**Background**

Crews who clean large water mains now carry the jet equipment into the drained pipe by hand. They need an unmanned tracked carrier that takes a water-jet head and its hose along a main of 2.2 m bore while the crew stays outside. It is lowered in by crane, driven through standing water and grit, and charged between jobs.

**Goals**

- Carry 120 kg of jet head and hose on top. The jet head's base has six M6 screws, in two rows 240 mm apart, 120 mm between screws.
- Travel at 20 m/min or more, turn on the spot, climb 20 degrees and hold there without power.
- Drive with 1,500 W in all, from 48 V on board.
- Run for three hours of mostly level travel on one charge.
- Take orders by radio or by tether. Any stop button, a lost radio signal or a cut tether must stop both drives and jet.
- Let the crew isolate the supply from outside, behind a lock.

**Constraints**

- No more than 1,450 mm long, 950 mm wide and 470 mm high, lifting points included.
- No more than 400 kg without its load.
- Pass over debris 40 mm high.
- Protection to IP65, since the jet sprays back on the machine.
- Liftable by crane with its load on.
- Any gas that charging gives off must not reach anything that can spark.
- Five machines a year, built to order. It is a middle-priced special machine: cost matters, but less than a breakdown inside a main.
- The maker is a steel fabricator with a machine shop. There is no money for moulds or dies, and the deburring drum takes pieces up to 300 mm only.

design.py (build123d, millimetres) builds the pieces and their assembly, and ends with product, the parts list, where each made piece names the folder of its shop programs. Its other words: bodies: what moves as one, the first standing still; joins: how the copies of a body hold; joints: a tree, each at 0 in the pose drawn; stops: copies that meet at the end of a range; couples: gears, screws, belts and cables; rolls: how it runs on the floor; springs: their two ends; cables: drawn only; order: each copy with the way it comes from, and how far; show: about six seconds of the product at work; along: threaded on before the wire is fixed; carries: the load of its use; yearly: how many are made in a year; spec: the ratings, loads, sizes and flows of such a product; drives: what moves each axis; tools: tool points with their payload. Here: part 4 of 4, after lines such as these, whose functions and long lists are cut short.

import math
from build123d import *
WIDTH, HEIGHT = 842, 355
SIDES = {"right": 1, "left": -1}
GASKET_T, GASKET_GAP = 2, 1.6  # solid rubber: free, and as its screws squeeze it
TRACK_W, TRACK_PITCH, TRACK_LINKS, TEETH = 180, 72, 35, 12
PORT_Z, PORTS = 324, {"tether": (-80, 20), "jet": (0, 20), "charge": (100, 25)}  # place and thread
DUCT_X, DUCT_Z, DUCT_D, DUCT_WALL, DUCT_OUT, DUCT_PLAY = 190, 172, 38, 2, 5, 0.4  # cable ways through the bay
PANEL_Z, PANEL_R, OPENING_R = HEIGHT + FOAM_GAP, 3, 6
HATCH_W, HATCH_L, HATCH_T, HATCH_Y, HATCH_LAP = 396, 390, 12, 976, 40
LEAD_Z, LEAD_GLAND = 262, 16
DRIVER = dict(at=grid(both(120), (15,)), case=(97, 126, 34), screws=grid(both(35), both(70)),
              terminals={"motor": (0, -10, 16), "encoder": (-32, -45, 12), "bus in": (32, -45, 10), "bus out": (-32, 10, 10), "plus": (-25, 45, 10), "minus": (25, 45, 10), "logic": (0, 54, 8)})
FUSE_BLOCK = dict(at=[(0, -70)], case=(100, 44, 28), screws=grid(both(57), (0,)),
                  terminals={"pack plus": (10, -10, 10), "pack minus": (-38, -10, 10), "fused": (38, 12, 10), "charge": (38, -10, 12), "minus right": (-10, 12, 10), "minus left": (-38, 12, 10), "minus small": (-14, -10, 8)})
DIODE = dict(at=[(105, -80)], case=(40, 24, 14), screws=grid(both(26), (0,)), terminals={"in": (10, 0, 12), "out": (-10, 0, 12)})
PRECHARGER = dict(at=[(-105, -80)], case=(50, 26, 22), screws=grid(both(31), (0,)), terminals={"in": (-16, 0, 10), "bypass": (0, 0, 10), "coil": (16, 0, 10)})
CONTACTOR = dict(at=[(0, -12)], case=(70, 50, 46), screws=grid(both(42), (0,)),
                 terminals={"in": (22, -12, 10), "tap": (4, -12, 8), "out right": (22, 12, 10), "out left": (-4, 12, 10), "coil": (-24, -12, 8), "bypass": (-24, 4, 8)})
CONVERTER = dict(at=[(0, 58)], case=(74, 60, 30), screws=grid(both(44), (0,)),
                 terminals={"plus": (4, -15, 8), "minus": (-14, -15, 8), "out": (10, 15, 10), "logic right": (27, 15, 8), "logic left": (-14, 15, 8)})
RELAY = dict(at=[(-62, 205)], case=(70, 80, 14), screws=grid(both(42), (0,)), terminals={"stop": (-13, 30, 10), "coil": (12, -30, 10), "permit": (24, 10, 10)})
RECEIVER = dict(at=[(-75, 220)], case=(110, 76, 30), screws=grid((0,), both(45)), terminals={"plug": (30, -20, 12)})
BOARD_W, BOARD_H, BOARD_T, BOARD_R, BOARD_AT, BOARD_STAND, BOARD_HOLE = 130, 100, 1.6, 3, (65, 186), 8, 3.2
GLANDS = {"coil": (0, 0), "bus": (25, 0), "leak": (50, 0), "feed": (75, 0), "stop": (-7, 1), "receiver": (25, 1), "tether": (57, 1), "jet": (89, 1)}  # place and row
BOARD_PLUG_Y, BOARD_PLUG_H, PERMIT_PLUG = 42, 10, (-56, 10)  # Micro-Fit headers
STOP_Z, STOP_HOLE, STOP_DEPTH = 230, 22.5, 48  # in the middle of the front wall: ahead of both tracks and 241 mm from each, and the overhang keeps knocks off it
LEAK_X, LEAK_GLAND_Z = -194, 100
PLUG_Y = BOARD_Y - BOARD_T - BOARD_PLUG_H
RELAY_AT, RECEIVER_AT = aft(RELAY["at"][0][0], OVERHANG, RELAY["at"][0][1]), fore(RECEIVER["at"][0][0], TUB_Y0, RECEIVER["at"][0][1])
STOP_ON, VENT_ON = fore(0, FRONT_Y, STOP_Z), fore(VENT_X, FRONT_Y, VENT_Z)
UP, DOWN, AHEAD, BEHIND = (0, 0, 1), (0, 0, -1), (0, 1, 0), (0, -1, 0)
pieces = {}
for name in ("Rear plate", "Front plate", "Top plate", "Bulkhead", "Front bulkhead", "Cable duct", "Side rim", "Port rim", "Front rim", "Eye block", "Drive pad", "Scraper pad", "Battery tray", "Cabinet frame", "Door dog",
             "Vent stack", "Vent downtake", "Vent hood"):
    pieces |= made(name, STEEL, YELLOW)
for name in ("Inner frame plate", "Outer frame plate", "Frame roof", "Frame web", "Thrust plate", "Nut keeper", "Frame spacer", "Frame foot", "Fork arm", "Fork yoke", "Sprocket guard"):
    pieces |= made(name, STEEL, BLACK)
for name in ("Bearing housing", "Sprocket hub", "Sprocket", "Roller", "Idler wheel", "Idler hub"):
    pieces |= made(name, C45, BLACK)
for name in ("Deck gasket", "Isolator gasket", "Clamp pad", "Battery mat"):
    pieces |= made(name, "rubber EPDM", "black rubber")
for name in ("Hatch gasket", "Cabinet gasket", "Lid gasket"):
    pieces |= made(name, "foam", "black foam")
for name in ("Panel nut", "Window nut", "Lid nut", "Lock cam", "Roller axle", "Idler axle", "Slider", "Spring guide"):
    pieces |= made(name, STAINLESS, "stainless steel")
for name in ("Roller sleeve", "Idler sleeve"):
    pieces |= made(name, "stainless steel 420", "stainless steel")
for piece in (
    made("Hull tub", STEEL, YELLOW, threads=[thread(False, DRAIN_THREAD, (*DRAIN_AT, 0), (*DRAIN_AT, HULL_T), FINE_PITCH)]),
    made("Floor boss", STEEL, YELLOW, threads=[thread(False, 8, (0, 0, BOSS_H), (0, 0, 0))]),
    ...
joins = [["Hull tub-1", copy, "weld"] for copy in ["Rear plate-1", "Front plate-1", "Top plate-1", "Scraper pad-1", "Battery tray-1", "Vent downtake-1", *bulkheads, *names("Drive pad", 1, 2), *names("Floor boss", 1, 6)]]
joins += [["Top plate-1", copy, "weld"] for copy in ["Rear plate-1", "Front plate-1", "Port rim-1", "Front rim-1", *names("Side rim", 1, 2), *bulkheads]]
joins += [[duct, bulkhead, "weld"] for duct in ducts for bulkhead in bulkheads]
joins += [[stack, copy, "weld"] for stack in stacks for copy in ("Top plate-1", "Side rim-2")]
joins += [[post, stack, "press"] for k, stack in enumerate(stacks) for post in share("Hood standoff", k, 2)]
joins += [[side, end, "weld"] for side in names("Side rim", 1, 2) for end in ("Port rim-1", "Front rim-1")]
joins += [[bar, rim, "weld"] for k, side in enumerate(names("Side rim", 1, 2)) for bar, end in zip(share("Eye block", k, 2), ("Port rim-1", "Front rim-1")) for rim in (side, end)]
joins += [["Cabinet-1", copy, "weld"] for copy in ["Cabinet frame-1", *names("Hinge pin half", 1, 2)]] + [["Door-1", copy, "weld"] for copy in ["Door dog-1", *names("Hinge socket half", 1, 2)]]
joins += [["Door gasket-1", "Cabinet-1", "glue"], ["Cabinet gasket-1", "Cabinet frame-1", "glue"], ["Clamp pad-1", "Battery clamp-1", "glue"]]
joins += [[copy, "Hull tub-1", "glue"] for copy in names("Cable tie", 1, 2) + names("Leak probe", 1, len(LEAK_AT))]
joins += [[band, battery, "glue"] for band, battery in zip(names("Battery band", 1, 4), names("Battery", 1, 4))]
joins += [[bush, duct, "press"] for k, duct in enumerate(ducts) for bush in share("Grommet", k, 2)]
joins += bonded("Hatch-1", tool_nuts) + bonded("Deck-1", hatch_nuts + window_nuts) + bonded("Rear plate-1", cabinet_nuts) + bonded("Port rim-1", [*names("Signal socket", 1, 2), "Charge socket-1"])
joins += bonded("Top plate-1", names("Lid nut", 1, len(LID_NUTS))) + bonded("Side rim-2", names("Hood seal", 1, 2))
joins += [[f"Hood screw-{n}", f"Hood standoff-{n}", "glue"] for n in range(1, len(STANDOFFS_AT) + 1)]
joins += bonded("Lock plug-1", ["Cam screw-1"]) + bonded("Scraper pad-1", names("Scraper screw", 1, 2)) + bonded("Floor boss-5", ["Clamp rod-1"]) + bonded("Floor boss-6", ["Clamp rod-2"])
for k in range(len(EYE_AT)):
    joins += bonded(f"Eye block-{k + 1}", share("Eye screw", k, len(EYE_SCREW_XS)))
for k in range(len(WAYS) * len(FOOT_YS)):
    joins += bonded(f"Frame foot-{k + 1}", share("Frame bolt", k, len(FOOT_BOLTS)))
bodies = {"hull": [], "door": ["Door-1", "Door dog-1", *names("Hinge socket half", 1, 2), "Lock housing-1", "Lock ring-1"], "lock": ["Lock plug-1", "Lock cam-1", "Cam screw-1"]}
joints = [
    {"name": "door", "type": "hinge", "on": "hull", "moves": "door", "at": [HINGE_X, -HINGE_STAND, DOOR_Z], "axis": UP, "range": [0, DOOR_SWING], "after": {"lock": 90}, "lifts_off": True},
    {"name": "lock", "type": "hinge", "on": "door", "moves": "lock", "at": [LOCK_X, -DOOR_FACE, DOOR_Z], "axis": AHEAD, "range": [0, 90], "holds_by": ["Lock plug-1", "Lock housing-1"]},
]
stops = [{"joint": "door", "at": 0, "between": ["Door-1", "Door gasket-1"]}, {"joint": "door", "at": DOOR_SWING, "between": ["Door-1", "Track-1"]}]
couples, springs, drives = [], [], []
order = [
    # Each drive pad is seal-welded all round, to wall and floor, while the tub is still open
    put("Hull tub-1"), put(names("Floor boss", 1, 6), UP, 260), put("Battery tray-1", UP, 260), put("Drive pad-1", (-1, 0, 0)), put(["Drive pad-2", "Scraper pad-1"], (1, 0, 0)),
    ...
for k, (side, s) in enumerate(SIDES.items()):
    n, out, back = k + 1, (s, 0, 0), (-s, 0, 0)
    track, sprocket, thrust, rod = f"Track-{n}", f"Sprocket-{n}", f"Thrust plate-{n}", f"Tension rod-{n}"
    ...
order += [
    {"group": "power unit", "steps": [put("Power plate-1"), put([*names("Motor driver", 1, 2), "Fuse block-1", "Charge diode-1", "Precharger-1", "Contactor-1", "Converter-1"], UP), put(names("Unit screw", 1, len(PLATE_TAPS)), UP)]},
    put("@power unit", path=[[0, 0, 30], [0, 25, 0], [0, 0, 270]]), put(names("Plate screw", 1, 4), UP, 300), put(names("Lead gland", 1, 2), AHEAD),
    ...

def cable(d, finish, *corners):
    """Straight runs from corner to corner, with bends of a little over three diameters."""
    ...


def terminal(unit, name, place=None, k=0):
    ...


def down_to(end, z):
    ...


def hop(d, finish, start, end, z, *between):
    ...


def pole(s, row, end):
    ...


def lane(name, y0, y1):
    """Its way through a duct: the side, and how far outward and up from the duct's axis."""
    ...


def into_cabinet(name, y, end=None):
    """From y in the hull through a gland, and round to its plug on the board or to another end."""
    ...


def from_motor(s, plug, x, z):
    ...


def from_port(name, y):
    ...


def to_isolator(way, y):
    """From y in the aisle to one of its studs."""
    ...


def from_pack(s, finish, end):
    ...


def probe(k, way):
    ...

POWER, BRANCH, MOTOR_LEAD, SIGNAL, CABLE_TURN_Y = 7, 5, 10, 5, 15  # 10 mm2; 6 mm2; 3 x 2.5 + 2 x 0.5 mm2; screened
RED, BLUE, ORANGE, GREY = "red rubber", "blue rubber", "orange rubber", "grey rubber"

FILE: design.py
receiver_plug, stop_plug, stop_end = terminal(RECEIVER, "plug", RECEIVER_AT), tuple((STOP_ON * Pos(0, 0, GASKET_GAP - STOP_DEPTH)).position), terminal(RELAY, "stop", RELAY_AT)
permit_plug, permit_end = (BOARD_AT[0] + PERMIT_PLUG[0], PLUG_Y, BOARD_AT[1] + PERMIT_PLUG[1]), terminal(RELAY, "permit", RELAY_AT)

# 48 V, 40 A running and 60 A fused: four batteries in series > fuse block > isolator > contactor > both motor drivers; back by the fuse block's negative bar.
# The precharger, by a two-core lead across the contactor, fills the drivers' capacitors with 1.2 A at most, and only then feeds the contactor's coil.
# The drivers' electronics run on 24 V, so only their bleeders, 10 mA in all, load its 47 ohm: 2000 uF pass 95% in 0.3 s and settle at 99%.
# The pack floats: no pole is on the hull. Lugs on the batteries wear insulating boots; lugs, boots and plugs are not drawn
# 56 V, 10 A: charge socket > diode, which keeps the socket dead > charging fuse > batteries. Their bay holds no switch or fuse, is aired through its own two stacks, and has a leak probe and a drain.
# 24 V, 2.5 A: converter, tapped ahead of the contactor > feed cable > control board > receiver, and its permit relay K1 > twelve-core permit cable > safety relay.
# A two-core lead takes the same 24 V to each driver, for its logic, encoder and brake. Brakes 24 W, drivers 6, contactor 8, safety relay and STO 4, board and receiver 6: 48 of 60 W.
# 5 V, 0.5 A and 3.3 V: regulators on the control board, for its controller, roll sensor, relays and the three leak probes, which hang in one chain.
# Each motor and its brake: its driver's phase and brake outputs, by the orange cable (20 A, 40 A peak). Each encoder and its Hall sensors: its driver, by a grey cable.
# Bus cable, left driver first: RS-485, both STO channels and the brake release. Tether: the second RS-485 line, both channels of the operator's stop button, and 24 V for that release,
# which frees a dead machine for towing. The tether's grip is shackled to a rear eye. Each RS-485 pair passes a TVS array beside its plug on the board.
# Each channel of the safety relay runs through the machine's stop button to the tether's socket. A tether returns it through the operator's button; under radio, the socket's plug
# passes it on to one of the receiver's two stop relays, which returns it by the seven-core receiver cable. Nothing bridges a channel, and with the socket empty both are open.
# The safety relay's four contacts: precharger and contactor; STO 1; STO 2; the jet pump's permit, in series with the board's K2.
# So any stop button, a lost radio signal or a cut tether stops jet and drives and closes the brakes without the controller, which reads that state from STO 1. K1 only adds its own stop, for a leak or a roll.
# The relay closes again only on a pulse from K3, when the remote's start key is pressed, and only if the contactor's mirror contact, in the coil cable, shows it open.
# Heat leaves through the gearbox flanges and the steel hull.
cables = [
    hop(POWER, RED, pole(1, 0, -1), pole(1, 1, 1), LEAD_Z), hop(POWER, RED, pole(1, 1, -1), pole(-1, 1, -1), LEAD_Z), hop(POWER, RED, pole(-1, 1, 1), pole(-1, 0, -1), LEAD_Z),
    from_pack(1, RED, terminal(FUSE_BLOCK, "pack plus")), from_pack(-1, BLUE, terminal(FUSE_BLOCK, "pack minus")),
    cable(POWER, RED, *down_to(terminal(FUSE_BLOCK, "fused"), 215)[::-1], (75, 1065, 215), *lane("fused", 1065, 370), (20, 350, 180), *to_isolator(-1, 250)),
    cable(POWER, RED, *down_to(terminal(CONTACTOR, "in"), 192)[::-1], (70, 1145, 192), *lane("isolated", 1145, 358), (35, 340, 165), *to_isolator(1, 230)),
    hop(BRANCH, RED, terminal(CONTACTOR, "out right"), terminal(DRIVER, "plus", k=0), 152), hop(BRANCH, RED, terminal(CONTACTOR, "out left"), terminal(DRIVER, "plus", k=1), 152),
    hop(BRANCH, BLUE, terminal(FUSE_BLOCK, "minus right"), terminal(DRIVER, "minus", k=0), 205, (-10, 1090)), hop(BRANCH, BLUE, terminal(FUSE_BLOCK, "minus left"), terminal(DRIVER, "minus", k=1), 140),
    hop(3, RED, terminal(CONTACTOR, "tap"), terminal(CONVERTER, "plus"), 145), hop(3, BLUE, terminal(FUSE_BLOCK, "minus small"), terminal(CONVERTER, "minus"), 160, (-25, 1000)),
    *[hop(4, RED, terminal(CONVERTER, f"logic {side}"), terminal(DRIVER, "logic", k=k), 140) for k, side in enumerate(SIDES)],
    hop(4, GREY, terminal(PRECHARGER, "coil"), terminal(CONTACTOR, "coil"), 150), hop(4, RED, terminal(PRECHARGER, "bypass"), terminal(CONTACTOR, "bypass"), 158),
    cable(MOTOR_LEAD, ORANGE, *from_motor(1, "power", 55, 178), *lane("right motor", 445, 1020), *down_to(terminal(DRIVER, "motor", k=0), 178)),
    cable(MOTOR_LEAD, ORANGE, *from_motor(-1, "power", 55, 150), *lane("left motor", 455, 1090), *down_to(terminal(DRIVER, "motor", k=1), 178)),
    cable(6, "black rubber", *from_port("charge", 150), (75, 200, PORT_Z), (75, 325, PORT_Z), (75, 325, 163), *lane("charge", 340, 990), (185, 990, 123), *down_to(terminal(DIODE, "in"), 123)),
    hop(6, "black rubber", terminal(DIODE, "out"), terminal(FUSE_BLOCK, "charge"), 140),
    cable(SIGNAL, RED, *down_to(terminal(CONVERTER, "out"), DUCT_Z)[::-1], *lane("feed", 1175, 330), (160, 310, 120), *into_cabinet("feed", 305)),
    cable(SIGNAL, GREY, *from_motor(1, "encoder", 40, 195), *lane("right encoder", 485, 990), (-120, 990, 235), *down_to(terminal(DRIVER, "encoder", k=0), 235)),
    cable(SIGNAL, GREY, *from_motor(-1, "encoder", 72, 167), *lane("left encoder", 474, 1000), *down_to(terminal(DRIVER, "encoder", k=1), 167)),
    cable(SIGNAL, GREY, *down_to(terminal(DRIVER, "bus in", k=1), 167)[::-1], *lane("bus", 1050, 360), *into_cabinet("bus", 320)),
    hop(SIGNAL, GREY, terminal(DRIVER, "bus out", k=1), terminal(DRIVER, "bus in", k=0), 245),
    cable(SIGNAL, GREY, *down_to(terminal(PRECHARGER, "in"), 190)[::-1], *lane("coil", 1020, 340), *into_cabinet("coil", 300, terminal(RELAY, "coil", RELAY_AT))),
    cable(SIGNAL, GREY, stop_plug, (0, 1160, STOP_Z), *lane("stop", 1160, 330), (GLANDS["stop"][0], 300, 200), *into_cabinet("stop", 200, stop_end)),
    cable(SIGNAL, GREY, probe(0, -1), *into_cabinet("leak", probe(0, -1)[1])),
    cable(3, GREY, probe(1, 1), *lane("leak", probe(1, 1)[1], 335), (-200, 335, 80), (-70, 300, 80), *down_to(probe(0, 1), 80)),
    hop(4, GREY, probe(2, 1), probe(1, -1), LEAK_GLAND_Z),
    cable(SIGNAL, GREY, *from_port("tether", 130), (GLANDS["tether"][0], 130, PORT_Z), *into_cabinet("tether", 130)),
    cable(SIGNAL, GREY, *from_port("jet", 112), (GLANDS["jet"][0], 112, PORT_Z), *into_cabinet("jet", 112)),
    cable(SIGNAL, GREY, receiver_plug, (receiver_plug[0], 125, receiver_plug[2]), *into_cabinet("receiver", 125)),
    cable(6.5, GREY, permit_plug, (permit_plug[0], CABLE_TURN_Y, permit_plug[2]), (permit_end[0], CABLE_TURN_Y, permit_end[2]), permit_end),
]

product = {
    "name": "Tracked carrier for water-main cleaning",
    "yearly": 5,
    "pieces": pieces,
    "bodies": bodies,
    "joins": joins,
    "joints": joints,
    "stops": stops,
    "couples": couples,
    "springs": springs,
    "drives": drives,
    "rolls": {"along": AHEAD, "wheels": [[f"{side} sprocket", f"Sprocket-{k + 1}"] for k, side in enumerate(SIDES)]},  # it rolls on its tracks, which the sprockets drive
    "tools": [{"on": "Hatch-1", "at": [0, HATCH_Y, PANEL_Z + HATCH_T], "payload_kg": 120}],
    "carries": [{"on": ["Hatch-1"], "newtons": 1200}],
    "cables": cables,
    "order": order,
    "show": [
        {"move": {"roll": TEETH * TRACK_PITCH}, "seconds": 2.3},
        {"move": {"roll": 0}, "seconds": 2.3},
        {"move": {"lock": 90}, "seconds": 0.4},
        {"move": {"door": 120}, "seconds": 1},
    ],
    "spec": {"size": [WIDTH, 1314, None], "grams": 342000, "volts": 48, "watts": 1500, "ip": 65},
}
